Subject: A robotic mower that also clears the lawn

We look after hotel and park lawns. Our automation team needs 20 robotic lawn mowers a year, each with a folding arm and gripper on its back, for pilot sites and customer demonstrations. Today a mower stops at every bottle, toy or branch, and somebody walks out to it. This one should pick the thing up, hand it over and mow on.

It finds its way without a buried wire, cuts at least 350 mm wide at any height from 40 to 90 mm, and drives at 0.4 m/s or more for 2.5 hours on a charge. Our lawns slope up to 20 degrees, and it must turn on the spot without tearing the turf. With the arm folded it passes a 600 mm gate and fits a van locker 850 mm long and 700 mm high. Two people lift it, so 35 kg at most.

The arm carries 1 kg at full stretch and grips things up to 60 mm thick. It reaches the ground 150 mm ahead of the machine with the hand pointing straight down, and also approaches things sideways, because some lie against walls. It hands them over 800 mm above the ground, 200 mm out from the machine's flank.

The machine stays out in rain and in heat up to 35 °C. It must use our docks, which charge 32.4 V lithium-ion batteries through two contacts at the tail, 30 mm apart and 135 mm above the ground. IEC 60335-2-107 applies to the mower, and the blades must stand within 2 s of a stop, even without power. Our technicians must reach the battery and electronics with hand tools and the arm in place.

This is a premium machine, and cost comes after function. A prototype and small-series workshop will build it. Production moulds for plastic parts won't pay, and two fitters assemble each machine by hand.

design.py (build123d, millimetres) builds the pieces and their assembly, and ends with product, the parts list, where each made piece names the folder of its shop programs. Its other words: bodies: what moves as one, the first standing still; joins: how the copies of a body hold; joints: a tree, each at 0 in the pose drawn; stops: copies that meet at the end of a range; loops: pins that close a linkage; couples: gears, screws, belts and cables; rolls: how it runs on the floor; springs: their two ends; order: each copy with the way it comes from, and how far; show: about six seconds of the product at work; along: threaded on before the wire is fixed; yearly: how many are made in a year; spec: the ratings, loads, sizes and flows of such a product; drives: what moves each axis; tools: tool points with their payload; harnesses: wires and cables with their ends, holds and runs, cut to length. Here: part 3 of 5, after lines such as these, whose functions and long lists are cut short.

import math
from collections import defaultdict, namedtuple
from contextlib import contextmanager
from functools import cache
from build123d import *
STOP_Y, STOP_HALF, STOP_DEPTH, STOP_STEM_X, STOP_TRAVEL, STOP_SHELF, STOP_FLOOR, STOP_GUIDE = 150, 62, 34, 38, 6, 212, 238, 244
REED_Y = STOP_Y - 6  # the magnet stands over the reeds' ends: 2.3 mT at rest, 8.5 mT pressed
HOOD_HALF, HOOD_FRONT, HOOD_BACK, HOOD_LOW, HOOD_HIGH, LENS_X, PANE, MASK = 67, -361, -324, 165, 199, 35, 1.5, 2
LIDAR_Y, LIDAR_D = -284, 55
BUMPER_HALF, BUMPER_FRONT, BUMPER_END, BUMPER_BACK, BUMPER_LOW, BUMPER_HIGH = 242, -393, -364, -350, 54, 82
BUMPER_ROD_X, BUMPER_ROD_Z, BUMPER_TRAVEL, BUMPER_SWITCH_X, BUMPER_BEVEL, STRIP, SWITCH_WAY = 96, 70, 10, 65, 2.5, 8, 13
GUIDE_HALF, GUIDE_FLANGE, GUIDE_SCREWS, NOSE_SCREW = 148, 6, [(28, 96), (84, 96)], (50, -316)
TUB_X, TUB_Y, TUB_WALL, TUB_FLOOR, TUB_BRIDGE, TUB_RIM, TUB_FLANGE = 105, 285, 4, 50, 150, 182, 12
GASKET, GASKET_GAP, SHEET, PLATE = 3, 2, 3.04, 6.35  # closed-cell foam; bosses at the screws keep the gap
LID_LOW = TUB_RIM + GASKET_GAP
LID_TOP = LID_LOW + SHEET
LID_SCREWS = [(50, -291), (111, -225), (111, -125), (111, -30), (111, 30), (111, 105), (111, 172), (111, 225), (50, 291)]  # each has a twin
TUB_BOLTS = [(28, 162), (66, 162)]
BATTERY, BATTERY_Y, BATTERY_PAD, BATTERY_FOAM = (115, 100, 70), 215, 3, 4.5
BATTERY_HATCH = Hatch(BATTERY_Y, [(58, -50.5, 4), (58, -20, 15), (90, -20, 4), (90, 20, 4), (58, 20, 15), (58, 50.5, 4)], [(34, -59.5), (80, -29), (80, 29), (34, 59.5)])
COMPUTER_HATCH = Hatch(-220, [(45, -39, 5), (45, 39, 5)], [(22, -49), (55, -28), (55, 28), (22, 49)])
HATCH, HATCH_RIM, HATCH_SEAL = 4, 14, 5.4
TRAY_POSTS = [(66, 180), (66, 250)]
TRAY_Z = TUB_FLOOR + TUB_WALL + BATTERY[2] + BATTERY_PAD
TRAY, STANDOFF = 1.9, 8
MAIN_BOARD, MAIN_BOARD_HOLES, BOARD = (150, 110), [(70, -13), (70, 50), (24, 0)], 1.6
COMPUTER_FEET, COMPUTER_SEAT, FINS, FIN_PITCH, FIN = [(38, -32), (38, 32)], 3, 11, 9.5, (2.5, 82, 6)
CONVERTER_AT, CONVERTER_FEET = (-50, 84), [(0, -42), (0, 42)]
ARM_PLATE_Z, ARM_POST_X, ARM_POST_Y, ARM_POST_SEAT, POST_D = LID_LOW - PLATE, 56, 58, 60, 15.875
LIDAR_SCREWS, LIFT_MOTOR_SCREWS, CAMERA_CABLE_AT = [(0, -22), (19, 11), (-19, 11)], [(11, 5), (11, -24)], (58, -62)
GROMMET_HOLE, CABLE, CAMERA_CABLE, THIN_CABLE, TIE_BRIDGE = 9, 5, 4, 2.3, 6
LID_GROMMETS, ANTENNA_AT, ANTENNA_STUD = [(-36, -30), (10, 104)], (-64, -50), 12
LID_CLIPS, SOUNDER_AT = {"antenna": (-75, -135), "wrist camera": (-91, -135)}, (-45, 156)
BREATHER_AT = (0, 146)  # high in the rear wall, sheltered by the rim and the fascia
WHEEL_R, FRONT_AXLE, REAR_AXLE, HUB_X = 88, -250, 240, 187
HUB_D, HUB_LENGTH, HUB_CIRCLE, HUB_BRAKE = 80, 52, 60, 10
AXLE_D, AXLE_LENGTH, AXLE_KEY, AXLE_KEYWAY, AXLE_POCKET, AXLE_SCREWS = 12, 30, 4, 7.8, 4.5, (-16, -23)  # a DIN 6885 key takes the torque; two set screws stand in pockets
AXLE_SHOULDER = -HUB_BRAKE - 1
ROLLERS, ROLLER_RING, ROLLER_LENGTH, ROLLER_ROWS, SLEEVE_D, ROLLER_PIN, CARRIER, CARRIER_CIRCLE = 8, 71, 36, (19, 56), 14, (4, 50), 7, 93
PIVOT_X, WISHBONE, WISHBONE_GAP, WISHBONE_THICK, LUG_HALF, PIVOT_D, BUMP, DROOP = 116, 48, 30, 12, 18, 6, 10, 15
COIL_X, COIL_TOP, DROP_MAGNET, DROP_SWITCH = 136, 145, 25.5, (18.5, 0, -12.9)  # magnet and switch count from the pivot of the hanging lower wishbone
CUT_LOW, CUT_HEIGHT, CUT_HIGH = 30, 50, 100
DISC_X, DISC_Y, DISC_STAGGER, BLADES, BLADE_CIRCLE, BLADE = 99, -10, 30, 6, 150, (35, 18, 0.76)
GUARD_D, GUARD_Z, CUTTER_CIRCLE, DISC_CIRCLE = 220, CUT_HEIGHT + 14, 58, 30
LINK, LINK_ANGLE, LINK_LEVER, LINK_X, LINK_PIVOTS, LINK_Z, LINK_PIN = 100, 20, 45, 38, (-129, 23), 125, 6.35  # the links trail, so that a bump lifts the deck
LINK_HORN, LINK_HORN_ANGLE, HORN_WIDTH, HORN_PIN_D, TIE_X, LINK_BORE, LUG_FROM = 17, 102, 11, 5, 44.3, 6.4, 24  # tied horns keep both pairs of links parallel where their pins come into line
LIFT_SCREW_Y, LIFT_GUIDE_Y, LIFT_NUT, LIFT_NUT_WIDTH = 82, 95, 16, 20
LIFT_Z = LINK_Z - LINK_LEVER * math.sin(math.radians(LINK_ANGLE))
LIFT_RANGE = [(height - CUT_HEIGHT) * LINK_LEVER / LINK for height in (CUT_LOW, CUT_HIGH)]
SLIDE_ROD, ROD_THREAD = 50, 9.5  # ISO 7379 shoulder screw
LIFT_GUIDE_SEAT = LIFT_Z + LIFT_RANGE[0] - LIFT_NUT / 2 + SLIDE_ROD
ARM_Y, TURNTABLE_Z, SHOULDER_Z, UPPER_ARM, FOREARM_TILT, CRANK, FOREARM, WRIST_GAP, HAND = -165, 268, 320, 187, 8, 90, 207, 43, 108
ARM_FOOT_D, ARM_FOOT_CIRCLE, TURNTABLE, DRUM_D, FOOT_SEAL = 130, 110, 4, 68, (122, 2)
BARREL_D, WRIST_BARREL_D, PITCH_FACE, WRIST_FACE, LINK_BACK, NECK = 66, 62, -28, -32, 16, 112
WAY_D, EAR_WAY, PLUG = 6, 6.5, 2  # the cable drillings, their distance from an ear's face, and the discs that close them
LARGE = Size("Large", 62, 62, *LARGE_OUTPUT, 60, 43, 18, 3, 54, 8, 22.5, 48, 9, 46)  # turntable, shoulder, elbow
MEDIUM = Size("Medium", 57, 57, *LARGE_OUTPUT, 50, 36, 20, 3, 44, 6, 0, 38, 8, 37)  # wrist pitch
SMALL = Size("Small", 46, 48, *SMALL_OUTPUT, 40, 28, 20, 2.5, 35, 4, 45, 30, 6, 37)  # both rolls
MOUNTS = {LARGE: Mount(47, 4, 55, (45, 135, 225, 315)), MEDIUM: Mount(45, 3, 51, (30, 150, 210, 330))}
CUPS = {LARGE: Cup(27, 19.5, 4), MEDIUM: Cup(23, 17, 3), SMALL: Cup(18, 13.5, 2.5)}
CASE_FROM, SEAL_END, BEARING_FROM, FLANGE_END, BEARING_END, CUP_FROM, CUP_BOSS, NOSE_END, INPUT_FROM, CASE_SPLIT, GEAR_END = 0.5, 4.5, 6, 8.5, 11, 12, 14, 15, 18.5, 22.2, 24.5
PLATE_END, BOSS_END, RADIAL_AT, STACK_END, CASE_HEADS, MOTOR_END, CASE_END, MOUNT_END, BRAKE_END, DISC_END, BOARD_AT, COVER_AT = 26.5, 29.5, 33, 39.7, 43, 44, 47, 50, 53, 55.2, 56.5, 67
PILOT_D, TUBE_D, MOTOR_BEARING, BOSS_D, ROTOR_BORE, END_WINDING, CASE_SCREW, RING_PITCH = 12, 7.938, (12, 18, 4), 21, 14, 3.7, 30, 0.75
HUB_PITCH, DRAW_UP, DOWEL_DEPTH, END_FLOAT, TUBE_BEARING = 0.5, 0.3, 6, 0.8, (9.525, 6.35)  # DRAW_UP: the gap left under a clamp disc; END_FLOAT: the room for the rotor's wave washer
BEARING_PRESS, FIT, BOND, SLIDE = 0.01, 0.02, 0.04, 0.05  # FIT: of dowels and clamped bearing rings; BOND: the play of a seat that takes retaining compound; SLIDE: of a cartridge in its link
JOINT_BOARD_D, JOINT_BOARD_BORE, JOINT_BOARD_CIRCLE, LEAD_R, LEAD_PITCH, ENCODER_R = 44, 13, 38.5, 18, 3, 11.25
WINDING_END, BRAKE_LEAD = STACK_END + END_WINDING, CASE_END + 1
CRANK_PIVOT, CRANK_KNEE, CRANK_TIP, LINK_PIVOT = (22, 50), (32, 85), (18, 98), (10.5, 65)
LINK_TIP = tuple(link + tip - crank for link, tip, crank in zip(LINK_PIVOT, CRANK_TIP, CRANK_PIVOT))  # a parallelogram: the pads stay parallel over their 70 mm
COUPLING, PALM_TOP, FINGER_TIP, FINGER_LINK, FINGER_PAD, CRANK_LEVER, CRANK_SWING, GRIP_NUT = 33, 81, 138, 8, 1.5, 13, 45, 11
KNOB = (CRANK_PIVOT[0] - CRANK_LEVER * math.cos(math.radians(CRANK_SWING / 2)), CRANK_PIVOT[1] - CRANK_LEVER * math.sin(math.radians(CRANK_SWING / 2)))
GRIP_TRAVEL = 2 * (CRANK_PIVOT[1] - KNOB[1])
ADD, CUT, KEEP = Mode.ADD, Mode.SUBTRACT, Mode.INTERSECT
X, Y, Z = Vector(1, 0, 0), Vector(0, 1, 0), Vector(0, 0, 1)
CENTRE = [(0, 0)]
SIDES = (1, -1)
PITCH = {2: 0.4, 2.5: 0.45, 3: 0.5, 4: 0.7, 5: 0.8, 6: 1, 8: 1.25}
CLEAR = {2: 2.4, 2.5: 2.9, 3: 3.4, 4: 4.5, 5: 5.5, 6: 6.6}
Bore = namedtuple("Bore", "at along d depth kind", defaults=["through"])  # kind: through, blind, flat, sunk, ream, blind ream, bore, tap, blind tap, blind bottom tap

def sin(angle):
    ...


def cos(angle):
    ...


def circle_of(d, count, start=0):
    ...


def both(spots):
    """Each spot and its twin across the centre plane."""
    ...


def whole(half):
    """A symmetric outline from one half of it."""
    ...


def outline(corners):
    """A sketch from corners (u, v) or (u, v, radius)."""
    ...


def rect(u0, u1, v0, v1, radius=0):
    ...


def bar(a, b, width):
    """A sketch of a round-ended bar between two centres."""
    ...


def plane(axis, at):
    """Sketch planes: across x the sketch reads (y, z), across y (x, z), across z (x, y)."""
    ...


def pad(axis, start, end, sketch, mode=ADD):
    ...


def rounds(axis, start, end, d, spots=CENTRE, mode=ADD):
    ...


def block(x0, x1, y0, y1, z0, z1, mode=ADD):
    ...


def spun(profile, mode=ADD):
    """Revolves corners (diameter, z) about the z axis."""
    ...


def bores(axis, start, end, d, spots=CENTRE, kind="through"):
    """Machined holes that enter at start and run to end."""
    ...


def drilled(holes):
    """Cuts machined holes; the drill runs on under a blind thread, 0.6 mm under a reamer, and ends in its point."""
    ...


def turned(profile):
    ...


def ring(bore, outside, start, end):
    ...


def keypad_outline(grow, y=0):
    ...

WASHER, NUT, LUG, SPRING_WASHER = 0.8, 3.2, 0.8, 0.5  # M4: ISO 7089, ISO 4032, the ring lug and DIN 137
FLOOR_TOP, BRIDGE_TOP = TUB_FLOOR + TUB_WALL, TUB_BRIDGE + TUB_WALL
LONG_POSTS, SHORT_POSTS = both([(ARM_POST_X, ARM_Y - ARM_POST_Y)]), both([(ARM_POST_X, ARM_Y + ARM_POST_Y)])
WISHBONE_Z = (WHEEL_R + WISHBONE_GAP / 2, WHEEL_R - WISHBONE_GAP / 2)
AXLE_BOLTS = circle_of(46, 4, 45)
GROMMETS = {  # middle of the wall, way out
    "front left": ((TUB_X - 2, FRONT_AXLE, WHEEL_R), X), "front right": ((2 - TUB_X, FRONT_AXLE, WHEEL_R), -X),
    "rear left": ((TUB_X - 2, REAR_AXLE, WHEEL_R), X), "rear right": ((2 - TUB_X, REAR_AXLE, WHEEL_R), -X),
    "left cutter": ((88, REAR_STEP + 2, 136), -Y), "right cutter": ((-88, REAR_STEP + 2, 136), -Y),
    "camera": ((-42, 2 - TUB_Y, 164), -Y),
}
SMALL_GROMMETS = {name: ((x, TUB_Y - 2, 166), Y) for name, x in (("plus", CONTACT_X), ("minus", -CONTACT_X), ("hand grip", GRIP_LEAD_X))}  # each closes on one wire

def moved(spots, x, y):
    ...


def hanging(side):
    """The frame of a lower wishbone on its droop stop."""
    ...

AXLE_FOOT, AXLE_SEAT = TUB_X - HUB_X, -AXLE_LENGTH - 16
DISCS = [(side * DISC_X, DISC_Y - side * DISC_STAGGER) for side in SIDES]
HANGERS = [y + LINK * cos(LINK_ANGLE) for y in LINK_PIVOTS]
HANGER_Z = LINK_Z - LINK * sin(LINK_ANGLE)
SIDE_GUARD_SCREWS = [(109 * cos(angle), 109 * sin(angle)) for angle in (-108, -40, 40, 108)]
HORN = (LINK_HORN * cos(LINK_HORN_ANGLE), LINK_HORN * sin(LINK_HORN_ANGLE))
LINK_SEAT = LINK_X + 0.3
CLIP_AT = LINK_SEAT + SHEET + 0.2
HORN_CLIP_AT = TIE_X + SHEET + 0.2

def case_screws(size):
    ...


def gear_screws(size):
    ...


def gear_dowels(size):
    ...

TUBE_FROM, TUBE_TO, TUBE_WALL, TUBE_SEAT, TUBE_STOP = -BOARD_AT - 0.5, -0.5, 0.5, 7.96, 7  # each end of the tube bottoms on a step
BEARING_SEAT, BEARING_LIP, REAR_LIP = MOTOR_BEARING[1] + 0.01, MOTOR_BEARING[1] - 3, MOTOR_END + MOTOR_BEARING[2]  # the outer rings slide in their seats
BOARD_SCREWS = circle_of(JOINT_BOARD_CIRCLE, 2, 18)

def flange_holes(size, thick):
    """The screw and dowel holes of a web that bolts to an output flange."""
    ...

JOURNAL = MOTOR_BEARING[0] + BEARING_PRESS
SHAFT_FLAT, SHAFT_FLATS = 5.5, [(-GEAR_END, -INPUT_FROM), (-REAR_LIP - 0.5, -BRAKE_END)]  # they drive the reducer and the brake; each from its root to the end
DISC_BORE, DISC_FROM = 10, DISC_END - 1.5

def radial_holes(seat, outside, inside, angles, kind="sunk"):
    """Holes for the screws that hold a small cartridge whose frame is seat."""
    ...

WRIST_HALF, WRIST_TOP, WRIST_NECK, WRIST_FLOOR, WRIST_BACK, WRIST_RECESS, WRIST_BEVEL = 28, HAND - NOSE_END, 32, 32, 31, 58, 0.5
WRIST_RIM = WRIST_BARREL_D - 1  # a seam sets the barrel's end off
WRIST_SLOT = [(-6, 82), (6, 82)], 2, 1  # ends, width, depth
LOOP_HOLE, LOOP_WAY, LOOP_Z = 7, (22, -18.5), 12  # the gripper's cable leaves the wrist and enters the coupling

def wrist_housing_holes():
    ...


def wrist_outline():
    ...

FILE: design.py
def make_wrist_housing():
    half, (ends, width, depth) = WRIST_HALF, WRIST_SLOT
    with BuildPart() as part:
        rounds("x", WRIST_FACE + 1, -half, WRIST_RIM)
        chamfer(part.edges().group_by(Axis.X)[0], WRIST_BEVEL)
        pad("x", -half, WRIST_BACK, wrist_outline())
        for start, step in ((WRIST_NECK, 0), (WRIST_TOP - 6, 0.5)):
            pad("z", start, WRIST_TOP, rect(-40, 40, -40, 40) - rect(step - half, half - step, step - half, half - step, 10 - step), CUT)
        rounds("x", WRIST_FACE, WRIST_BACK, MOUNTS[MEDIUM].bore, mode=CUT)
        rounds("x", WRIST_FACE + MOUNT_END, WRIST_BACK, WRIST_RECESS, mode=CUT)
        pad("y", -half, depth - half, bar(*ends, width), CUT)
        drilled(wrist_housing_holes())
    return part.part


# ---- Gripper: z runs from the tool flange to the fingertips ----
TOOL_COUPLING = [(PILOT_D, 0), (45, 0), (46, 0.5), (46, COUPLING - 6), (54, COUPLING - 4), (54, COUPLING), (41, COUPLING), (40, COUPLING - 0.5), (40, 4), (PILOT_D, 4)]
PALM_SCREW_Z, PALM_SCREWS, SLOT, COUPLING_SEAM, COUPLING_DRAINS = 21, (30, 150, 270), FINGER_LINK / 2 + 0.25, (45, 16.2, 17.5), (90, 240, 300)
GRIP_OVERRUN = 1  # the nut runs on after the pads meet, takes up the linkage's play and squeezes them
PALM_FLOOR, GRIP_SEAL = KNOB[1] - GRIP_NUT / 2 - GRIP_OVERRUN, (4, 8, 2)
GRIP_MOTOR_SCREWS, BONDED_PIN = [(0, 8), (0, -8)], 3.05
WRIST_CAMERA = Pos(0, 56, 56) * Rot(20, 0, 0)
CABLE_SADDLE, CAMERA_SCREW = (40, 35), (6, 70)  # y, z and x, z


def tool_coupling_holes():
    rows = ((PALM_SCREW_Z, PALM_SCREWS), (5.8, COUPLING_DRAINS))
    return [*flange_holes(SMALL, 4), *[hole for z, angles in rows for hole in radial_holes(Pos(0, 0, z + RADIAL_AT), 46, 40, angles, "through")], *bores("x", -23, -19, LOOP_HOLE, [(0, LOOP_Z)])]


def make_tool_coupling():
    with BuildPart() as part:
        spun(TOOL_COUPLING)
        add(ring(COUPLING_SEAM[0], 48, *COUPLING_SEAM[1:]), mode=CUT)
        drilled(tool_coupling_holes())
    return part.part


def make_palm():
    floor, roof = PALM_FLOOR, PALM_FLOOR + GRIP_OVERRUN + GRIP_NUT + GRIP_TRAVEL
    with BuildPart() as part:
        pad("y", -16, 16, outline(whole([(24, COUPLING), (31, 44, 10), (29, 62, 20), (18, PALM_TOP, 5)])))
        chamfer([edge for face in part.faces().filter_by(Axis.Y) for edge in face.edges() if edge.center().Z > COUPLING + 1], 2)
        spun([(23, 16), (38.6, 16), (39.6, 16.5), (39.6, COUPLING), (54, COUPLING), (54, COUPLING + 2), (44, COUPLING + 8, 4), (23, COUPLING + 8)])
        pad("y", -SLOT, SLOT, rect(-40, 40, floor, PALM_TOP) - rect(-5, 5, roof, PALM_TOP), CUT)  # the nut's guide and its upper stop
        for side in SIDES:
            pad("y", side * 11.5, side * 16, outline(whole([(9, PALM_TOP - 5, 1), (12, PALM_TOP)])), CUT)  # notch in the upper edge
        rounds("z", COUPLING, roof + 5, 5, mode=CUT)
        rounds("z", COUPLING, floor, CLEAR[2], GRIP_MOTOR_SCREWS, CUT)
        rounds("z", COUPLING + 4, PALM_TOP, 4.6, GRIP_MOTOR_SCREWS, CUT)
        rounds("z", COUPLING, floor - 1, GRIP_SEAL[1], mode=CUT)  # seal seat
        for _, y in GRIP_MOTOR_SCREWS:
            rounds("y", y, 4 * y, 2.5, [(0, COUPLING + 5.3)], CUT)  # drains the screw's well
        rounds("y", -16, 16, BONDED_PIN, both([CRANK_PIVOT, LINK_PIVOT]), CUT)
        rounds("y", 6, 16, 2.3, both([CAMERA_SCREW]), CUT)
        drilled([Bore(Vector(20 * cos(a), 20 * sin(a), PALM_SCREW_Z), -Vector(cos(a), sin(a)), 2.3, 9) for a in PALM_SCREWS])
    return part.part


def pin_holes(*pivots):
    return bores("y", -FINGER_LINK / 2, FINGER_LINK / 2, 3.1, pivots, "ream")


def make_finger_crank():
    half, neck = FINGER_LINK / 2, 3.4
    with BuildPart() as part:
        pad("y", -half, half, bar(CRANK_PIVOT, CRANK_KNEE, 8) + bar(CRANK_KNEE, CRANK_TIP, 8))
        fillet(part.edges().filter_by(Axis.Y).sort_by_distance((CRANK_KNEE[0] - 5, 0, CRANK_KNEE[1] - 1))[0], 7)
        pad("y", -half, half, bar(CRANK_PIVOT, KNOB, neck))
        rounds("y", -half, half, 6, [KNOB])  # runs in the nut's fork
        lever = Edge.make_line((KNOB[0], 0, KNOB[1]), (CRANK_PIVOT[0], 0, CRANK_PIVOT[1]))
        fillet([edge for edge in part.edges().filter_by(Axis.Y) if abs(lever.distance_to(edge) - neck / 2) < 0.01], 1.7)
        drilled(pin_holes(CRANK_PIVOT, CRANK_KNEE, CRANK_TIP))
    return part.part


def make_finger_link():
    with BuildPart() as part:
        pad("y", -FINGER_LINK / 2, FINGER_LINK / 2, bar(LINK_PIVOT, LINK_TIP, 7))
        drilled(pin_holes(LINK_PIVOT, LINK_TIP))
    return part.part


def grip_nut_holes():
    return bores("z", GRIP_NUT / 2, -GRIP_NUT / 2, 4, kind="tap")


def make_grip_nut():
    with BuildPart() as part:
        pad("y", -FINGER_LINK / 2, FINGER_LINK / 2, rect(-11.5, 11.5, -GRIP_NUT / 2, GRIP_NUT / 2, 0.5))
        for side in SIDES:
            pad("y", -FINGER_LINK / 2, FINGER_LINK / 2, bar((side * 8, 0), (side * 20, 0), 6.1), CUT)
        drilled(grip_nut_holes())
    return part.part


def make_finger():
    heel, tip = Vector(25, 0, 102), Vector(FINGER_PAD + 3, 0, FINGER_TIP)
    slope, length = Plane(heel, x_dir=Y, z_dir=Y.cross(tip - heel)), (tip - heel).length
    with BuildPart() as part:
        pad("y", -8, 8, outline([CRANK_TIP, (heel.X - 1, heel.Z), (tip.X - 1, tip.Z), (FINGER_PAD, FINGER_TIP), (FINGER_PAD, FINGER_TIP - 18), LINK_TIP]))
        pad("y", -8, 8, bar(CRANK_TIP, LINK_TIP, 9))
        pad("y", -SLOT, SLOT, rect(0, 45, PALM_TOP, LINK_TIP[1] + 4), CUT)
        extrude(slope * outline(whole([(11, 0, 3), (21, 10, 5), (21, length - 12, 5), (9, length, 3)])), 3, dir=-slope.z_dir)
        rounds("y", -8, 8, BONDED_PIN, [CRANK_TIP, LINK_TIP], CUT)
    return part.part


def make_finger_pad():
    with BuildPart() as part:
        pad("z", 0, FINGER_PAD, rect(-8, 8, -8, 8, 2))
    return part.part


def make_camera_bracket():
    seat, (across, up) = Plane(WRIST_CAMERA), CABLE_SADDLE
    side = lambda y, z: tuple(seat.from_local_coords((0, y, z)))[1:]
    with BuildPart() as part:
        pad("x", -15, 15, outline([(16, 75), (16, 44), side(-27, -3), side(21, -3), side(21, 0), side(-23, 0), (20, 48, 3), (20, 75)]))
        pad("x", -5, 5, outline([(across - 4, up, 1), (across + 4, up, 1), side(-13, -1.5), side(-22, -1.5)]))
        rounds("x", -5, 5, CAMERA_CABLE, [CABLE_SADDLE], CUT)  # an open saddle for the cable, and a tunnel for its tie
        block(-2, 2, across - 5, across + 5, up + 4, up + 6, CUT)
        rounds("y", 16, 20, 3.3, both([CAMERA_SCREW]), CUT)
        drilled([Bore(seat.from_local_coords((x, 0, 0)), -seat.z_dir, CLEAR[3], 5) for x in (-10, 10)])
    return part.part


# ---- Springs ----
Coil = namedtuple("Coil", "wire outer turns free fitted")
WHEEL_COIL, BUMPER_COIL, STOP_COIL = Coil(2.6, 17, 6, 43.5, COIL_TOP - WISHBONE_Z[0] - WISHBONE_THICK / 2 + 2), Coil(1, 9, 11, 38, 30), Coil(0.8, 12, 7, 34, STOP_FLOOR - STOP_SHELF)


def coil(spring):
    return ring(spring.outer - 2 * spring.wire, spring.outer, 0, spring.fitted)


def make_wheel_spring():
    return coil(WHEEL_COIL)


def make_bumper_spring():
    return coil(BUMPER_COIL)


def make_stop_spring():
    return coil(STOP_COIL)


# ---- Standard parts ----
HEADS = {  # head diameter, head height, key
    "ISO4762": {2: (3.8, 2, 1.5), 2.5: (4.5, 2.5, 2), 3: (5.5, 3, 2.5), 4: (7, 4, 3), 5: (8.5, 5, 4)},
    "ISO7380": {3: (5.7, 1.65, 2), 4: (7.6, 2.2, 2.5), 5: (9.5, 2.75, 3), 6: (10.5, 3.3, 4)},
    "ISO10642": {3: (6.72, 0, 2), 4: (8.96, 0, 2.5), 5: (11.2, 0, 3)},
    "ISO4026": {4: (4, 0, 2), 5: (5, 0, 2.5)},
    "TAPPING": {2.9: (5.5, 2.4, 2), 3.5: (6.6, 2.9, 2.5)},
}
SCREW_NAMES = {"ISO4762": "Cap screw", "ISO7380": "Button screw", "ISO10642": "Countersunk screw", "ISO4026": "Set screw", "TAPPING": "Tapping screw"}


@cache
def make_screw(standard, d, length):
    head, high, key = HEADS[standard][d]
    tip = [(0, -length), (0.2 * d, -length), (d, 0.8 * d - length)] if standard == "TAPPING" else [(0, -length), (0.77 * d, -length), (d, 0.12 * d - length)]
    top = {"ISO4762": [(d, 0), (head, 0), (head, 0.9 * high), (0.9 * head, high)], "ISO7380": [(d, 0), (head, 0), (head, 0.2 * high), (0.8 * head, 0.65 * high), (0.48 * head, high)],
           "ISO10642": [(d, (d - head) / 2), (head, 0)], "ISO4026": [(d, 0)], "TAPPING": [(d, 0), (head, 0), (head, 0.55 * high), (0.67 * head, high)]}[standard]
    with BuildPart() as part:
        spun([*tip, *top, (0, high)])
        with BuildSketch(plane("z", high)):
            RegularPolygon(key / 2, 6, major_radius=False)
        extrude(amount=-0.35 * d, mode=CUT)
    return part.part


@cache
def make_nut(d=4, flats=7, high=NUT):
    with BuildPart() as part:
        with BuildSketch():
            RegularPolygon(flats / 2, 6, major_radius=False)
            Circle(d / 2, mode=CUT)
        extrude(amount=high)
    return part.part


def make_dowel(d, length):
    return turned(((0, 0), (0.8 * d, 0), (d, 0.1 * d), (d, length - 0.1 * d), (0.8 * d, length), (0, length)))


def make_clevis_pin(length):
    return turned(((0, -1), (4, -1), (5, -0.5), (5, 0), (3, 0), (3, length - 0.5), (2.4, length), (0, length)))


def make_insert(d, length):
    return ring(d, d + 1, -length, 0)


def make_magnet(d, thick=3):
    return ring(0, d, 0, thick)


@cache
def make_e_clip():
    with BuildPart() as part:
        add(ring(4, 9, 0, 0.7))
        block(0, 5, -1.7, 1.7, 0, 0.7, CUT)
    return part.part


@cache
def make_shoulder_screw(shoulder, thread=(5, ROD_THREAD), head=(10, 4.5)):
    (d, length), (across, high) = thread, head
    with BuildPart() as part:
        spun([(0, -shoulder - length), (d, -shoulder - length), (d, -shoulder), (6 - FIT, -shoulder), (6 - FIT, 0), (across, 0), (across, high, 1), (0, high)])
        with BuildSketch(plane("z", high)):
            RegularPolygon(1.5, 6, major_radius=False)
        extrude(amount=-2, mode=CUT)
    return part.part


@cache
def make_lock_nut():
    with BuildPart() as part:
        with BuildSketch():
            RegularPolygon(4, 6, major_radius=False)
            Circle(2.5, mode=CUT)
        extrude(amount=4.7)
        spun([(5, 4.7), (7.5, 4.7), (6.4, 6.2), (5, 6.2)])
    return part.part


def make_grommet(wall, bore):
    half = wall / 2
    return turned(((bore, -half - 1.5), (13, -half - 1.5), (13, -half), (GROMMET_HOLE, -half), (GROMMET_HOLE, half), (GROMMET_HOLE + 1.4, half), (GROMMET_HOLE - 1, half + 1.5), (bore, half + 1.5)))


def make_loop_bush():
    return turned(((4, -3), (LOOP_HOLE, -3), (LOOP_HOLE, 0), (9, 0), (8, 1.5), (4, 1.5)))


def raceway(d, width, play):
    """The groove that the rolling elements run in."""
    return [(d + 2 * play, 0.25 * width + play), (d - 0.8 + 2 * play, 0.25 * width + play), (d - 0.8 + 2 * play, 0.75 * width - play), (d + 2 * play, 0.75 * width - play)]


def make_inner_ring(bore, outside, width):
    race = bore + 0.35 * (outside - bore)
    return turned(((bore, 0), (race, 0), *raceway(race, width, 0), (race, width), (bore, width)))


def make_outer_ring(bore, outside, width):
    race, land = bore + 0.35 * (outside - bore), outside - 0.35 * (outside - bore)
    return turned(((race + 0.1, 0.3), (land, 0.3), (land, 0), (outside, 0), (outside, width), (land, width), (land, width - 0.3), (race + 0.1, width - 0.3), *raceway(race, width, 0.05)[::-1]))


# ---- Bought units ----
LARGE_BEARING, SMALL_BEARING = ((size.bearing_bore, size.bearing_d, BEARING_END - BEARING_FROM) for size in (LARGE, SMALL))


def make_lip_seal(size):
    return ring(size.seal_bore, size.seal_d + 0.2, -SEAL_END, -CASE_FROM)


def make_grip_seal():
    bore, outside, width = GRIP_SEAL
    return ring(bore, outside + 0.2, -width, 0)


def make_plug(d):
    return ring(0, d - 0.1, -PLUG, 0)


def make_foot_seal():
    bore, cord = FOOT_SEAL
    with BuildPart() as part:
        Torus((bore + cord) / 2, cord / 2)
    return part.part


def make_tube_bush():
    bore = 6.7
    return turned(((6, -3), (bore, -3), (bore, 0), (7.9, 0), (7.9, 1), (7.2, 1), (6, 0.2)))


@cache
def make_gear_ring(size):
    with BuildPart() as part:
        add(ring(size.gear_bore + 0.1, size.gear_d, -GEAR_END, -size.gear_from))
        rounds("z", -GEAR_END, 0, CLEAR[size.case_screw], case_screws(size), CUT)
    return part.part


@cache
def make_gear_output(size):
    top, d, end, cup = -CUP_FROM, size.gear_bore, 0.3 - GEAR_END, CUPS[size]
    with BuildPart() as part:
        spun([(8.5, top), (cup.boss, top), (cup.boss, top - 0.5), (d, top - 0.5), (d, end), (d - 1, end), (d - 1, top - 1.2), (cup.boss, top - 1.2), (cup.boss, -CUP_BOSS), (8.5, -CUP_BOSS)])
        rounds("z", -CUP_BOSS, top, CLEAR[cup.screw], gear_screws(size), CUT)
        rounds("z", -CUP_BOSS, top, 3 + FIT, gear_dowels(size), CUT)
    return part.part


@cache
def keyed_hub(d, start, end):
    """A hub whose bore has the rotor shaft's flat."""
    with BuildPart() as part:
        add(ring(JOURNAL + BOND, d, start, end))
        block(SHAFT_FLAT + BOND / 2, 6.5, -3, 3, start, end)
    return part.part


def make_gear_input(size):
    return keyed_hub(size.gear_bore - 1.1, 0.5 - GEAR_END, -INPUT_FROM)


def make_stator(size):
    """The stack with an end winding on each side."""
    bore, d, front = 0.6 * size.motor_d, size.motor_d, size.stack - STACK_END
    return turned(((bore, front), (bore + 1, front), (bore + 1, front + END_WINDING, 1), (d - 4, front + END_WINDING, 1), (d - 4, front), (d, front),
                   (d, -STACK_END), (d - 4, -STACK_END), (d - 4, -WINDING_END, 1), (bore + 1, -WINDING_END, 1), (bore + 1, -STACK_END), (bore, -STACK_END)))


def make_rotor(size):
    return ring(ROTOR_BORE, 0.6 * size.motor_d - 0.8, -STACK_END - 2, size.stack + 0.5 - STACK_END)  # it reaches under the Hall sensors


@cache
def make_brake_body(d):
    with BuildPart() as part:
        rounds("z", -BRAKE_END, -CASE_END, d)
        pad("z", -BRAKE_END, -CASE_END, bar(*BOARD_SCREWS, 5))
        rounds("z", -BRAKE_END, -CASE_END, BOSS_D, mode=CUT)
        rounds("z", -BRAKE_END, -CASE_END, CLEAR[2], BOARD_SCREWS, CUT)
        for side in SIDES:  # the motor's leads pass in notches
            block(-4.5, 4.5, side * (LEAD_R - 3), side * d, -BRAKE_END, -CASE_END, CUT)
        block(-d, 2 - LEAD_R, -2.5, 2.5, -BRAKE_END, -BRAKE_LEAD, CUT)
    return part.part


def make_brake_hub():
    return keyed_hub(BOSS_D - 0.2, -BRAKE_END, -REAR_LIP - 1)

def make_encoder_disc():
    """Its 1.28 mm poles face the board; their field is spent within 2 mm, and the steel back shields the chip from the brake."""
    return ring(DISC_BORE, 29, -DISC_END, -DISC_FROM)


def make_tube_bearing():
    outside, length = TUBE_BEARING
    return ring(TUBE_SEAT + 0.01, outside + FIT, -BRAKE_END, length - BRAKE_END)


def make_wave_washer():
    """Keeps the rotor on its front bearing against the wave generator's thrust, which turns outward when a load is lowered."""
    return ring(15.2, 17.8, -REAR_LIP - 0.2, END_FLOAT - REAR_LIP)  # the envelope of its waves


def make_board_spacer():
    return ring(2.2, 4, -BOARD_AT, -BRAKE_END)


@cache
def make_hub_stator():
    with BuildPart() as part:
        spun([(0, 2 - AXLE_LENGTH), (AXLE_D - 0.04, 2 - AXLE_LENGTH), (AXLE_D - 0.04, AXLE_SHOULDER), (17, AXLE_SHOULDER), (17, -HUB_BRAKE), (60, -HUB_BRAKE, 2), (60, 0), (68, 0), (68, HUB_LENGTH - 11), (0, HUB_LENGTH - 11)])
        pad("x", 0.3 - AXLE_KEYWAY, 0, bar((0, 5 - AXLE_LENGTH), (0, AXLE_SHOULDER - 4), AXLE_KEY - 0.04))
        rounds("x", AXLE_POCKET, AXLE_D, 5.2, [(0, z) for z in AXLE_SCREWS], CUT)
    return part.part


@cache
def make_hub_rotor():
    with BuildPart() as part:
        spun([(68.2, 0), (HUB_D, 0), (HUB_D, HUB_LENGTH, 1), (0, HUB_LENGTH), (0, HUB_LENGTH - 10.8), (68.2, HUB_LENGTH - 10.8)])
        rounds("z", HUB_LENGTH - 10, HUB_LENGTH, 5, circle_of(HUB_CIRCLE, 6) + CENTRE, CUT)
    return part.part


@cache
def make_cutter_motor():
    with BuildPart() as part:
        spun([(8.1, -2.5), (25.5, -2.5), (25.5, 0), (72, 0), (72, 29, 4), (0, 29), (0, 20.2), (8.1, 20.2)])
        rounds("z", 0, 9, 4, circle_of(CUTTER_CIRCLE, 4, 45), CUT)
    return part.part


@cache
def make_cutter_shaft():
    with BuildPart() as part:
        rounds("z", -14, 20, 7.98)
        block(3.3, 5, -5, 5, -11.5, -5.5, CUT)  # a closed flat: the hub can't slide off its set screw
    return part.part


def make_lift_motor():
    with BuildPart() as part:
        pad("z", 0, 24, rect(-16, 16, -34, 12, 3))
        rounds("y", -70, -34, 23, [(0, 12.5)])
        rounds("z", 0, 15.2, 6.1, mode=CUT)
        rounds("z", 0, 8, 3, both(LIFT_MOTOR_SCREWS), CUT)
    return part.part


def make_lift_screw():
    return turned(((0, -64), (8, -64), (8, -1), (6, -1), (6, 15), (0, 15)))


def make_grip_motor():
    with BuildPart() as part:
        rounds("z", -22, 0, 22)
        rounds("z", -10.2, 0, 4.1, mode=CUT)
        rounds("z", -5, 0, 2, GRIP_MOTOR_SCREWS, CUT)
    return part.part


def make_grip_screw():
    return ring(0, 4, -10, 29)


BATTERY_PORTS = {"supply": (1, 22, "XT60", (16, 8.6, 8.2)), "switch": (-1, 46, "JST PH 2", (6.2, 5, 4.8))}


def make_battery():
    with BuildPart() as part:
        Box(*BATTERY, align=(Align.CENTER, Align.CENTER, Align.MIN))
        fillet(part.edges().filter_by(Axis.Z), 8)
        for side, z, _, (length, width, depth) in BATTERY_PORTS.values():
            pad("x", side * BATTERY[0] / 2, side * (BATTERY[0] / 2 - depth), rect(-length / 2, length / 2, z - width / 2, z + width / 2), CUT)
        rounds("x", BATTERY[0] / 2 - 9, BATTERY[0] / 2 - 0.5, 3.5, both([(3.6, BATTERY_PORTS["supply"][1])]))  # XT60 contacts
    return part.part


COMPUTER_PORTS = {"supply": (20, -18, "JST XH 4"), "lidar": (8, -31, "JST GH 6"), "stereo camera": (-20, -31, "JST GH 5"), "wrist camera": (-20, -18, "JST GH 5")}
AERIAL_PORTS = {"GNSS": (-25, 28), "4G": (-25, 14), "Wi-Fi": (-25, 0)}


def make_computer():
    with BuildPart() as part:
        pad("z", 0, 3, rect(-44, 44, -38, 38, 4))
        block(-32, 32, -38, 38, 3, 26)
        with BuildSketch(plane("z", 26)):
            with Locations((10, 14)), GridLocations(6, 0, 8, 1):
                Rectangle(2, 46)
        extrude(amount=10)
        rounds("z", 26, 28, 6.35, AERIAL_PORTS.values())
        for x, y, by in COMPUTER_PORTS.values():
            length, width = (12.6, 5.9) if "XH" in by else (9, 4.4)
            block(x - length / 2, x + length / 2, y - width / 2, y + width / 2, 20.5, 26, CUT)
        rounds("z", 0, 3, CLEAR[3], both(COMPUTER_FEET), CUT)
    return part.part


def make_converter():
    with BuildPart() as part:
        pad("z", 0, 3, rect(-12, 12, -48, 48, 4))
        pad("z", 0, 21, rect(-21, 21, -35, 35, 3))
        rounds("z", 0, 3, 4, CONVERTER_FEET, CUT)
    return part.part


def make_lidar():
    with BuildPart() as part:
        spun([(0, 0), (LIDAR_D, 0), (LIDAR_D, 30), (46, 30), (46, 53, 19), (0, 53)])
        rounds("z", 0, 7, 3, LIDAR_SCREWS, CUT)
    return part.part


def make_stereo_camera():
    with BuildPart() as part:
        pad("y", -28, 0, rect(-50, 50, -12, 12, 3))
        rounds("y", -30.2, -28, 15, both([(LENS_X, 0)]))
        rounds("y", -30.2, -29.5, 10, both([(LENS_X, 0)]), CUT)
        rounds("y", -30.2, -28, 5)
        rounds("y", -7, 0, 3, both([(22, 0)]), CUT)
    return part.part


def make_wrist_camera():
    with BuildPart() as part:
        pad("z", 0, 23, rect(-21, 21, -21, 21, 5))
        with Locations(*both([(9, 0, 23)])):
            add(turned(((0, 0), (11, 0), (9, 0.6), (0, 0.6))))
        rounds("z", 0, 7, 3, both([(10, 0)]), CUT)
    return part.part


@cache
def make_potted_switch():
    with BuildPart() as part:
        Box(8, 20, 6)
    return part.part


def make_keypad():
    with BuildPart() as part:
        pad("z", -7, 0, keypad_outline(5))
        rounds("z", 0, 1, 16, [(x, 0) for x in (-24, 0, 24)])
    return part.part


def make_grip_switch():
    with BuildPart() as part:
        pad("x", -80, 80, outline([(0, 2), (0, -2, 1), (14, -2, 1), (14, 2)]))
    return part.part


def make_antenna():
    return turned(((0, -10), (ANTENNA_STUD, -10), (ANTENNA_STUD, 0), (48, 0), (48, 16, 8), (0, 16)))


def make_sounder():
    return turned(((0, -10), (ANTENNA_STUD, -10), (ANTENNA_STUD, 0), (26, 0), (26, 14, 1.5), (8, 14), (8, 12.5), (0, 12.5)))


def make_breather():
    with BuildPart() as part:
        spun([(6, -10), (ANTENNA_STUD, -10), (ANTENNA_STUD, 0), (15, 0), (15, 7, 1.5), (0, 7), (0, 4), (6, 4)])
        with BuildSketch():
            RegularPolygon(8, 6, major_radius=False)
            Circle(ANTENNA_STUD / 2, mode=CUT)
        extrude(amount=3)
    return part.part


def make_antenna_nut():
    with BuildPart() as part:
        with BuildSketch():
            RegularPolygon(8, 6, major_radius=False)
            Circle(ANTENNA_STUD / 2, mode=CUT)
        extrude(amount=-3)
    return part.part


CLIP_HEIGHT = 4


def make_cable_clip():
    with BuildPart() as part:
        pad("z", 0, 1.5, rect(-7, 7, -6, 6, 2))
        pad("y", -3, 3, outline(whole([(3.5, 0), (3.5, CLIP_HEIGHT + 3.5, 3)])))
        rounds("y", -3, 3, CAMERA_CABLE, [(0, CLIP_HEIGHT)], CUT)
    return part.part


def make_deck_socket():
    return turned(((0, -12), (GROMMET_HOLE - 0.2, -12), (GROMMET_HOLE - 0.2, 0), (15, 0), (15, 12, 2), (0, 12)))


# ---- Where each copy goes, what it moves with, what joins it, and in which order it is fitted ----
AT, BODIES, JOINS, JOINTS, COUPLES, DRIVES, STOPS, LOOPS, SPRINGS, SCREWS = defaultdict(list), defaultdict(list), [], [], [], [], [], [], [], {}
BENCH = [[]]  # the order of assembly, and above it the groups being built aside
HERE, SQUEEZED = Location(), Pos(0, 0, GASKET_GAP - GASKET)


class Site:
    """A frame on one body. Places and directions are given in that frame."""

    def __init__(self, body, frame=HERE):
        self.body, self.frame = body, frame

    def to(self, place=HERE, body=None):
        return Site(body or self.body, self.frame * place)

    def point(self, *spot):
        return [round(v, 3) for v in Plane(self.frame).from_local_coords(Vector(*spot))]

    def way(self, *way):
        return [round(v, 6) for v in Plane(self.frame).from_local_coords(Vector(*way).normalized()) - self.frame.position]

    def put(self, piece, places=HERE, way=None, travel=60, join=None, to=None, **how):
        """Fits one copy or a list of copies in one step; without a way or a path they come with the step before."""
        names = []
        for place in places if isinstance(places, list) else [places]:
            AT[piece].append(self.frame * place)
            names.append(f"{piece}-{len(AT[piece])}")
        BODIES[self.body] += names
        JOINS.extend([name, to, join] for name in names if join)
        if way is not None or how:
            BENCH[-1].append({"put": list(names), **(how or {"from": self.way(way), "travel": travel})})
        elif BENCH[-1]:
            BENCH[-1][-1]["put"] += names
        else:
            BENCH[-1].append({"put": list(names)})
        return names if isinstance(places, list) else names[0]

    def screws(self, standard, d, length, way, spots):
        """Screws whose heads bear at the spots and look along way. Machine screws go in with a locking and sealing compound."""
        size = f"{'' if standard == 'TAPPING' else 'M'}{d}x{length}"
        piece = f"{SCREW_NAMES[standard]} {size}"
        steel = "alloy steel 42CrMo4" if standard == "ISO4762" else "stainless steel 304"  # cap screws are class 12.9, and all lie under cover
        SCREWS[piece] = {"bought": f"{standard} {size}", "material": steel, "finish": "blackened steel"}
        return self.put(piece, [facing(way, spot) for spot in spots], way, length + 2)

    def radial_screws(self, d, angles, screw=("ISO10642", 3, 8), depth=RADIAL_AT):
        for angle in angles:
            way = Vector(cos(angle), sin(angle))
            self.screws(*screw, way, [way * d / 2 - Z * depth])

    @contextmanager
    def aside(self, name, way, travel=100, **how):
        BENCH.append([])
        yield
        steps = BENCH.pop()
        BENCH[-1] += [{"group": name, "steps": steps}, {"put": ["@" + name], **(how or {"from": self.way(way), "travel": travel})}]

    def joint(self, name, parent, axis, at=(0, 0, 0), kind="hinge", **more):
        JOINTS.append({"name": name, "type": kind, "on": parent.body, "moves": self.body, "at": self.point(at), "axis": self.way(axis), **more})


def facing(way, spot):
    return Location(Plane(Vector(spot), z_dir=way))


def level(z, spots):
    return [(x, y, z) for x, y in spots]


def drive(joint, fixed, moving, rated, peak, speed, **more):
    DRIVES.append({"joint": joint, "by": [fixed, moving], "rated": rated, "peak": peak, "speed": speed, **more})


def stop(joint, at, *between):
    STOPS.append({"joint": joint, "at": at, "between": between})


def spring(copy, one, start, other, end):
    SPRINGS.append({"copy": copy, "from": [one.body, start], "to": [other.body, end]})


CHASSIS = Site("chassis")
SIDE_NAMES = {1: "left", -1: "right"}


def fit_hatch(name, site, hatch, screw, **how):
    with site.aside(f"{name.lower()} hatch", Z, 40, **how):
        plate = site.put(f"{name} hatch")
        site.put(f"{name} gasket", SQUEEZED, -Z, 15, "glue", plate)
    site.screws(*screw, Z, level(GASKET_GAP + HATCH, both(hatch.screws)))


def bed(copy, on):
    JOINS.append([copy, on, "glue"])  # a bead of silicone that seals the joint and is cut to part it


def fit_tub():
    front = CHASSIS.put("Front tub")
    rear = CHASSIS.put("Rear tub", way=Y, join="glue", to=front)
    CHASSIS.screws("ISO4762", 4, 20, -Y, [(x, -7, z) for x, z in both(TUB_BOLTS)])
    CHASSIS.put("Nut", [facing(Y, (x, 7, z)) for x, z in both(TUB_BOLTS)], Y, 10)
    for piece, seats in (("Grommet", GROMMETS), ("Small grommet", SMALL_GROMMETS)):
        for at, way in seats.values():
            CHASSIS.put(piece, facing(way, at), -way, 12, "press", front if at[1] < 0 else rear)
    for side in SIDES:
        CHASSIS.put("Axle insert", [facing(X * side, (side * TUB_X, y, z)) for y, z in moved(AXLE_BOLTS, REAR_AXLE, WHEEL_R)], X * side, 12, "press", rear)
        CHASSIS.to(hanging(side)).put("Hall switch", Pos(DROP_SWITCH) * Rot(0, 0, 90), -X, 55, "glue", front)
    for piece, spots, seat, under, length in (("Long post", LONG_POSTS, ARM_POST_SEAT, TUB_FLOOR, 20), ("Short post", SHORT_POSTS, BRIDGE_TOP, TUB_BRIDGE, 12)):
        CHASSIS.put(piece, [Pos(spot) for spot in level(seat, spots)], Z, 140)
        CHASSIS.screws("ISO7380", 5, length, -Z, level(under, spots))


def fit_disc(deck, side, x, y):
    name = f"{SIDE_NAMES[side]} disc"
    seat, disc = deck.to(Pos(x, y, GUARD_Z + SHEET)), Site(name, Pos(x, y, CUT_HEIGHT) * Rot(0, 0, 90))
    motor = seat.put("Cutter motor", way=Z)
    shaft = seat.to(Rot(0, 0, 90), name).put("Cutter shaft")
    seat.screws("ISO7380", 4, 10, -Z, level(-SHEET, circle_of(CUTTER_CIRCLE, 4, 45)))
    disc.put("Cutter hub", way=-Z, travel=20)
    disc.screws("ISO4026", 4, 16, X, [(19.3, 0, 8.5)])
    disc.joint(name, deck, Z)
    drive(name, motor, shaft, 0.3, 0.8, 2800 * 6)
    pivots = circle_of(BLADE_CIRCLE, BLADES)
    with disc.aside(name, -Z, 30):
        dish = disc.put("Cutter disc")
        disc.put("Blade insert", [Pos(spot) for spot in level(9, pivots)], Z, 10, "press", dish)
        for k in range(BLADES):
            blade = disc.to(Rot(0, 0, 360 * k / BLADES) * Pos(BLADE_CIRCLE / 2, 0), f"{SIDE_NAMES[side]} blade {k + 1}")
            blade.put("Blade", way=None if k else -Z, travel=10)
            blade.joint(blade.body, disc, Z)
        disc.put("Blade screw", [facing(-Z, spot) for spot in level(0, pivots)], -Z, 12)
    disc.screws("ISO7380", 4, 10, -Z, level(2, circle_of(DISC_CIRCLE, 4, 45)))


def fit_cutter_deck():
    deck, nut, gearbox = Site("cutter deck"), Site("lift nut", Pos(0, LIFT_SCREW_Y, LIFT_Z)), CHASSIS.to(Pos(0, LIFT_SCREW_Y, BRIDGE_TOP))
    spindle = gearbox.to(body="lift screw")
    CHASSIS.put("Guide insert", facing(-Z, (0, LIFT_GUIDE_Y, LIFT_GUIDE_SEAT)), -Z, 20, "press", "Rear tub-1")
    motor, screw = gearbox.put("Lift motor", way=Z, travel=100), spindle.put("Lift screw")
    bed(motor, "Rear tub-1")
    gearbox.screws("ISO7380", 3, 10, -Z, level(-TUB_WALL, both(LIFT_MOTOR_SCREWS)))
    block = nut.put("Lift nut", way=-Z, travel=35)
    guide = CHASSIS.put("Slide rod", facing(-Z, (0, LIFT_GUIDE_Y, LIFT_GUIDE_SEAT - SLIDE_ROD)), -Z, 62)
    nut.joint("cutting height", CHASSIS, Z, kind="slide", range=LIFT_RANGE)
    spindle.joint("lift screw", CHASSIS, Z)
    COUPLES.append({"follows": "lift screw", "drive": "cutting height", "ratio": -360 / PITCH[8], "between": [screw, block]})
    drive("cutting height", motor, screw, 150, 250, 5)
    stop("cutting height", LIFT_RANGE[0], block, guide)
    stop("cutting height", LIFT_RANGE[1], block, "Rear tub-1")
    pairs = [Site(f"{end} lift links", Location(Plane((0, y, LINK_Z), x_dir=(0, cos(LINK_ANGLE), -sin(LINK_ANGLE)), z_dir=X))) for end, y in zip(("front", "rear"), LINK_PIVOTS)]

    def pin(site, y, z):
        site.put("Link shaft", facing(X, (0, y, z)), -X, 95)
        site.put("E-clip", [Location(Plane((side * (CLIP_AT + 0.02), y, z), x_dir=Y, z_dir=X * side)) for side in SIDES], -Y, 10)

    for pair, y in zip(pairs, LINK_PIVOTS):
        rung = pair.put("Link bar", Pos(LINK_LEVER, 0), Z, 90)
        for side, hand in SIDE_NAMES.items():
            with pair.aside(f"{hand} of the {pair.body}", Z * side, path=[[3.3 * side, 0, 0], [0, 0, -90]]):
                link = pair.put("Lift link", Pos(0, 0, side * (LINK_SEAT + SHEET / 2) - SHEET / 2), join="press", to=rung)
                pair.put("Horn pin", facing(Z * side, (*HORN, 0)), Z * side, 10, "press", link)
        pair.joint(pair.body, CHASSIS, Z)
        pin(CHASSIS, y, LINK_Z)
    horns = [Vector(pair.point(*HORN)) for pair in pairs]
    for side, hand in SIDE_NAMES.items():
        tie, middle = Site(f"{hand} tie link"), X * side * (TIE_X + SHEET / 2)
        tie.put("Tie link", Location(Plane(horns[0] + middle - X * SHEET / 2, x_dir=Y, z_dir=X)), path=[[5.3 * side, 0, 0], [0, 0, -90]])
        for pair, horn in zip(pairs, horns):
            Site(pair.body).put("E-clip", Location(Plane(horn + X * side * (HORN_CLIP_AT + 0.02), x_dir=Z, z_dir=X * side)), -Z, 10)
        tie.joint(tie.body, pairs[1], X, horns[1] + middle)
        LOOPS.append({"between": [pairs[0].body, tie.body], "at": horns[0] + middle, "axis": X})
    deck.joint("cutter deck", pairs[1], X, (0, HANGERS[1], HANGER_Z))
    with deck.aside("cutter deck", -Z):
        deck.put("Cutter guard", Pos(0, 0, GUARD_Z))
        deck.put("Deck hanger", [Pos(0, y, GUARD_Z + SHEET) for y in HANGERS], Z)
        deck.screws("TAPPING", 3.5, 13, -Z, level(GUARD_Z, both([(30, y) for y in HANGERS])))
        for side, (x, y) in zip(SIDES, DISCS):
            fit_disc(deck, side, x, y)
            edge = deck.to(Pos(x, y, GUARD_Z) * Rot(0, 0, 90 - 90 * side))
            edge.put("Side guard", path=[[14 * side, 0, 0], [0, 0, -40]])
            edge.screws("TAPPING", 3.5, 13, Z, level(SHEET, SIDE_GUARD_SCREWS))
    for y in HANGERS:
        pin(deck, y, HANGER_Z)
    LOOPS.append({"between": [pairs[0].body, deck.body], "at": [0, HANGERS[0], HANGER_Z], "axis": X})
    LOOPS.append({"between": [nut.body, pairs[1].body], "type": "slot", "at": pairs[1].point(LINK_LEVER, 0), "axis": X, "along": Y})  # open above: the deck rests on the nut and rides up over a bump


def fit_roller(wheel, z, angle, number, way):
    roller = wheel.to(Rot(0, 0, angle) * Pos(ROLLER_RING, 0, z) * Rot(90, 0, 0), f"{wheel.body} roller {number}")
    with wheel.aside(roller.body, way, 30):
        sleeve = roller.put("Roller sleeve")
        roller.put("Roller", way=Z, travel=40, join="press", to=sleeve)
        roller.to(body=wheel.body).put("Roller pin", Pos(0, 0, -ROLLER_PIN[1] / 2), Z, 50)
    roller.joint(roller.body, wheel, Z)


def fit_wheel(name, seat, front):
    wheel = seat.to(body=name)
    stator, rotor = seat.put("Hub stator", way=Z), wheel.put("Hub rotor")
    seat.screws("ISO4026", 5, 10, X, [(AXLE_POCKET + 10, 0, z) for z in AXLE_SCREWS])
    wheel.joint(name, seat, Z * math.copysign(1, seat.frame.position.X))
    drive(name, stator, rotor, 5, 10, 55 * 6, brake=True)
    with wheel.aside(name, Z, 80):
        if front:
            wheel.put("Omni core")
            for row, (z, turn, way) in enumerate(zip(ROLLER_ROWS, (180 / ROLLERS, 0), (-Z, Z))):
                for k in range(ROLLERS):
                    fit_roller(wheel, z, turn + 360 * k / ROLLERS, ROLLERS * row + k + 1, way)
                half = wheel.to(Pos(0, 0, z) * Rot(0, 0, turn) * Rot(180 - 180 * row, 0, 0))
                half.put("Roller carrier", way=Z, travel=30)
                half.screws("TAPPING", 3.5, 16, Z, level(CARRIER, circle_of(CARRIER_CIRCLE, 4)))
        else:
            rim = wheel.put("Rear rim")
            wheel.put("Tyre", way=Z, travel=70, join="glue", to=rim)
    wheel.screws("ISO7380", 5, 12, Z, level(HUB_LENGTH + 4, circle_of(HUB_CIRCLE, 6)))
    wheel.put("Front wheel cover" if front else "Rear wheel cover", Rot(0, 0, 20), Z, 30)
    wheel.screws("ISO7380", 5, 20, Z, [(0, 0, HUB_LENGTH + 12)])


def fit_running_gear(side):
    hand = SIDE_NAMES[side]
    axle = lambda y: Location(Plane((side * HUB_X, y, WHEEL_R), x_dir=-Y, z_dir=X * side))
    upper, lower = (Site(f"{hand} {name} wishbone", Pos(side * PIVOT_X, FRONT_AXLE, z) * Rot(0, 0, 90 - 90 * side)) for name, z in zip(("upper", "lower"), WISHBONE_Z))
    knuckle = Site(f"{hand} knuckle")

    def pivots(x):
        for arm in (upper, lower):
            arm.put("Pivot screw", facing(-Y * side, (x, -30 * side, 0)), -Y * side, 72)
            arm.put("Lock nut", facing(Y * side, (x, 30 * side, 0)), Y * side, 12)

    arms = [upper.put("Wishbone", way=X, travel=40)]
    with lower.aside(lower.body, X, 40):
        arms.append(lower.put("Wishbone"))
        lower.put("Magnet", Pos(DROP_MAGNET, 0, 1 - WISHBONE_THICK / 2), -Z, 10, "glue", arms[1])  # trips its switch after 10.5 of the wheel's 12.4 mm of drop, when 10 N of the spring's 51 are left
    pivots(0)
    top, foot = ((side * COIL_X, FRONT_AXLE, z) for z in (COIL_TOP, COIL_TOP - WHEEL_COIL.fitted))
    spring(CHASSIS.put("Wheel spring", Pos(foot), X * side, 30), CHASSIS, top, upper, foot)
    knuckle.put("Knuckle", Pos(side * (PIVOT_X + WISHBONE), FRONT_AXLE, WHEEL_R) * Rot(0, 90 - 90 * side, 0), X * side, 30)
    pivots(WISHBONE)
    name = f"{hand} suspension"
    upper.joint(name, CHASSIS, -Y, range=[-DROOP, BUMP])
    lower.joint(lower.body, CHASSIS, -Y)
    knuckle.joint(knuckle.body, upper, Y, upper.point(WISHBONE, 0))
    LOOPS.append({"between": [lower.body, knuckle.body], "at": lower.point(WISHBONE, 0), "axis": Y})
    stop(name, -DROOP, arms[0], "Front tub-1")
    stop(name, BUMP, arms[1], "Front tub-1")
    fit_wheel(f"front {hand} wheel", knuckle.to(axle(FRONT_AXLE)), True)
    rear = CHASSIS.to(axle(REAR_AXLE))
    bed(rear.put("Axle bracket", Rot(0, 0, 180), Z, 20), "Rear tub-1")
    rear.screws("ISO7380", 5, 16, Z, level(AXLE_FOOT + 8, AXLE_BOLTS))
    fit_wheel(f"rear {hand} wheel", rear, False)


def fit_bumper():
    """Near what the lidar sees the mower slows to 0.15 m/s. A switch trips after 2 mm, and it stands 6 mm later."""
    bumper = Site("bumper")
    with CHASSIS.aside("bumper", -Y):
        beam = bumper.put("Bumper")
        bumper.put("Buffer strip", Pos(0, 0, BUMPER_LOW), -Z, 20, "glue", beam)
        bumper.put("Bumper magnet", [facing(-Y, spot) for spot in both([(BUMPER_SWITCH_X, BUMPER_BACK, BUMPER_ROD_Z)])], Y, 10, "glue", beam)
        for x, y, z in both([(BUMPER_ROD_X, BUMPER_BACK, BUMPER_ROD_Z)]):
            spring(bumper.put("Bumper spring", facing(Y, (x, y, z)), Y, 40), CHASSIS, (x, y + BUMPER_COIL.fitted, z), bumper, (x, y, z))
        with CHASSIS.aside("bumper guide", Y, 40):
            guide = CHASSIS.put("Bumper guide")
            bed(guide, "Front tub-1")
            CHASSIS.put("Bumper Hall switch", [Pos(spot) for spot in both([(BUMPER_SWITCH_X, BUMPER_BACK + BUMPER_TRAVEL + 11, BUMPER_ROD_Z)])], -Y, 25, "glue", guide)
        rod, _ = bumper.put("Slide rod", [facing(Y, spot) for spot in both([(BUMPER_ROD_X, BUMPER_BACK + SLIDE_ROD, BUMPER_ROD_Z)])], Y, 90)
    CHASSIS.screws("TAPPING", 3.5, 16, -Y, [(x, -TUB_Y - GUIDE_FLANGE, z) for x, z in both(GUIDE_SCREWS)])
    bumper.joint("bumper", CHASSIS, Y, (0, BUMPER_BACK, BUMPER_ROD_Z), "slide", range=[0, BUMPER_TRAVEL])  # it also rocks 2.3 degrees, which leaves its end 2 mm from the wheel
    stop("bumper", 0, rod, guide)
    stop("bumper", BUMPER_TRAVEL, beam, guide)


COMPUTER = CHASSIS.to(Pos(0, COMPUTER_HATCH.y, TUB_FLOOR + COMPUTER_SEAT))
SOUNDER = CHASSIS.to(facing(Y, (SOUNDER_AT[0], TUB_Y, SOUNDER_AT[1])))
BREATHER = CHASSIS.to(facing(Y, (BREATHER_AT[0], TUB_Y, BREATHER_AT[1])))
CONVERTER = CHASSIS.to(Pos(*CONVERTER_AT, BRIDGE_TOP))
TRAY_SITE = CHASSIS.to(Pos(0, BATTERY_Y, TRAY_Z))


def fit_electronics():
    bed(SOUNDER.put("Sounder", way=Z, travel=20), "Rear tub-1")
    SOUNDER.put("Antenna nut", Pos(0, 0, -TUB_WALL), -Z, 15)
    bed(BREATHER.put("Breather", way=Z, travel=20), "Rear tub-1")  # tub and arm breathe through it, so that a shower draws no water past their seals
    BREATHER.put("Antenna nut", Pos(0, 0, -TUB_WALL), -Z, 15)
    CONVERTER.put("Converter", way=Z)
    CONVERTER.screws("TAPPING", 3.5, 13, Z, level(3, CONVERTER_FEET))
    with TRAY_SITE.aside("board tray", Z):
        tray = TRAY_SITE.put("Board tray")
        TRAY_SITE.put("Standoff", [Pos(spot) for spot in both(MAIN_BOARD_HOLES)], -Z, 10, "press", tray)
    CHASSIS.screws("TAPPING", 3.5, 13, Z, level(TRAY_Z + TRAY, both(TRAY_POSTS)))
    TRAY_SITE.put("Main board", Pos(0, 0, STANDOFF), Z)
    TRAY_SITE.screws("ISO7380", 3, 8, Z, level(STANDOFF + BOARD, both(MAIN_BOARD_HOLES)))
    with CHASSIS.aside("battery", -Z, 90):
        pack = CHASSIS.put("Battery", Pos(0, BATTERY_Y, FLOOR_TOP))
        TRAY_SITE.put("Battery pad", Pos(0, 0, -BATTERY_PAD), Z, 20, "glue", pack)
    fit_hatch("Battery", CHASSIS.to(Pos(0, BATTERY_Y, TUB_FLOOR) * Rot(180, 0, 0)), BATTERY_HATCH, ("TAPPING", 3.5, 16))
    CHASSIS.put("Arm plate", Pos(0, ARM_Y, ARM_PLATE_Z), Z)
    CHASSIS.screws("ISO10642", 5, 16, Z, level(LID_LOW, LONG_POSTS + SHORT_POSTS))
    CHASSIS.put("Lid gasket", Pos(0, 0, TUB_RIM) * SQUEEZED, Z)
    with CHASSIS.aside("lid", Z):
        lid = CHASSIS.put("Lid", Pos(0, 0, LID_LOW))
        bed(CHASSIS.put("Lidar", Pos(0, LIDAR_Y, LID_TOP), Z), lid)
        CHASSIS.screws("ISO7380", 3, 8, -Z, level(LID_LOW, moved(LIDAR_SCREWS, 0, LIDAR_Y)))
        CHASSIS.put("Reed switch", [Pos(side * 4.5, REED_Y, LID_LOW - 3) for side in SIDES], -Z, 10, "glue", lid)
        CHASSIS.put("Lid grommet", [facing(-Z, spot) for spot in level(LID_LOW + SHEET / 2, LID_GROMMETS)], Z, 10, "press", lid)
        bed(CHASSIS.put("Antenna", Pos(*ANTENNA_AT, LID_TOP), Z, 20), lid)
        CHASSIS.put("Antenna nut", Pos(*ANTENNA_AT, LID_LOW), -Z, 15)
        CHASSIS.put("Cable clip", [Pos(spot) * Rot(0, 180, 0) for spot in level(LID_LOW, LID_CLIPS.values())], -Z, 10, "glue", lid)
    CHASSIS.screws("TAPPING", 3.5, 13, Z, level(LID_TOP, both(LID_SCREWS)))


def fit_computer():
    """Its leads let it hang 100 mm under the tub, where all its plugs are made and undone."""
    opening = CHASSIS.to(Pos(0, COMPUTER_HATCH.y, TUB_FLOOR) * Rot(180, 0, 0))
    with opening.aside("computer", Z, 100):
        plate = opening.put("Computer hatch")
        opening.put("Computer gasket", SQUEEZED, -Z, 15, "glue", plate)
        COMPUTER.put("Computer", way=Z)
        COMPUTER.screws("ISO7380", 3, 8, Z, level(3, both(COMPUTER_FEET)))
    opening.screws("TAPPING", 3.5, 16, Z, level(GASKET_GAP + HATCH, both(COMPUTER_HATCH.screws)))
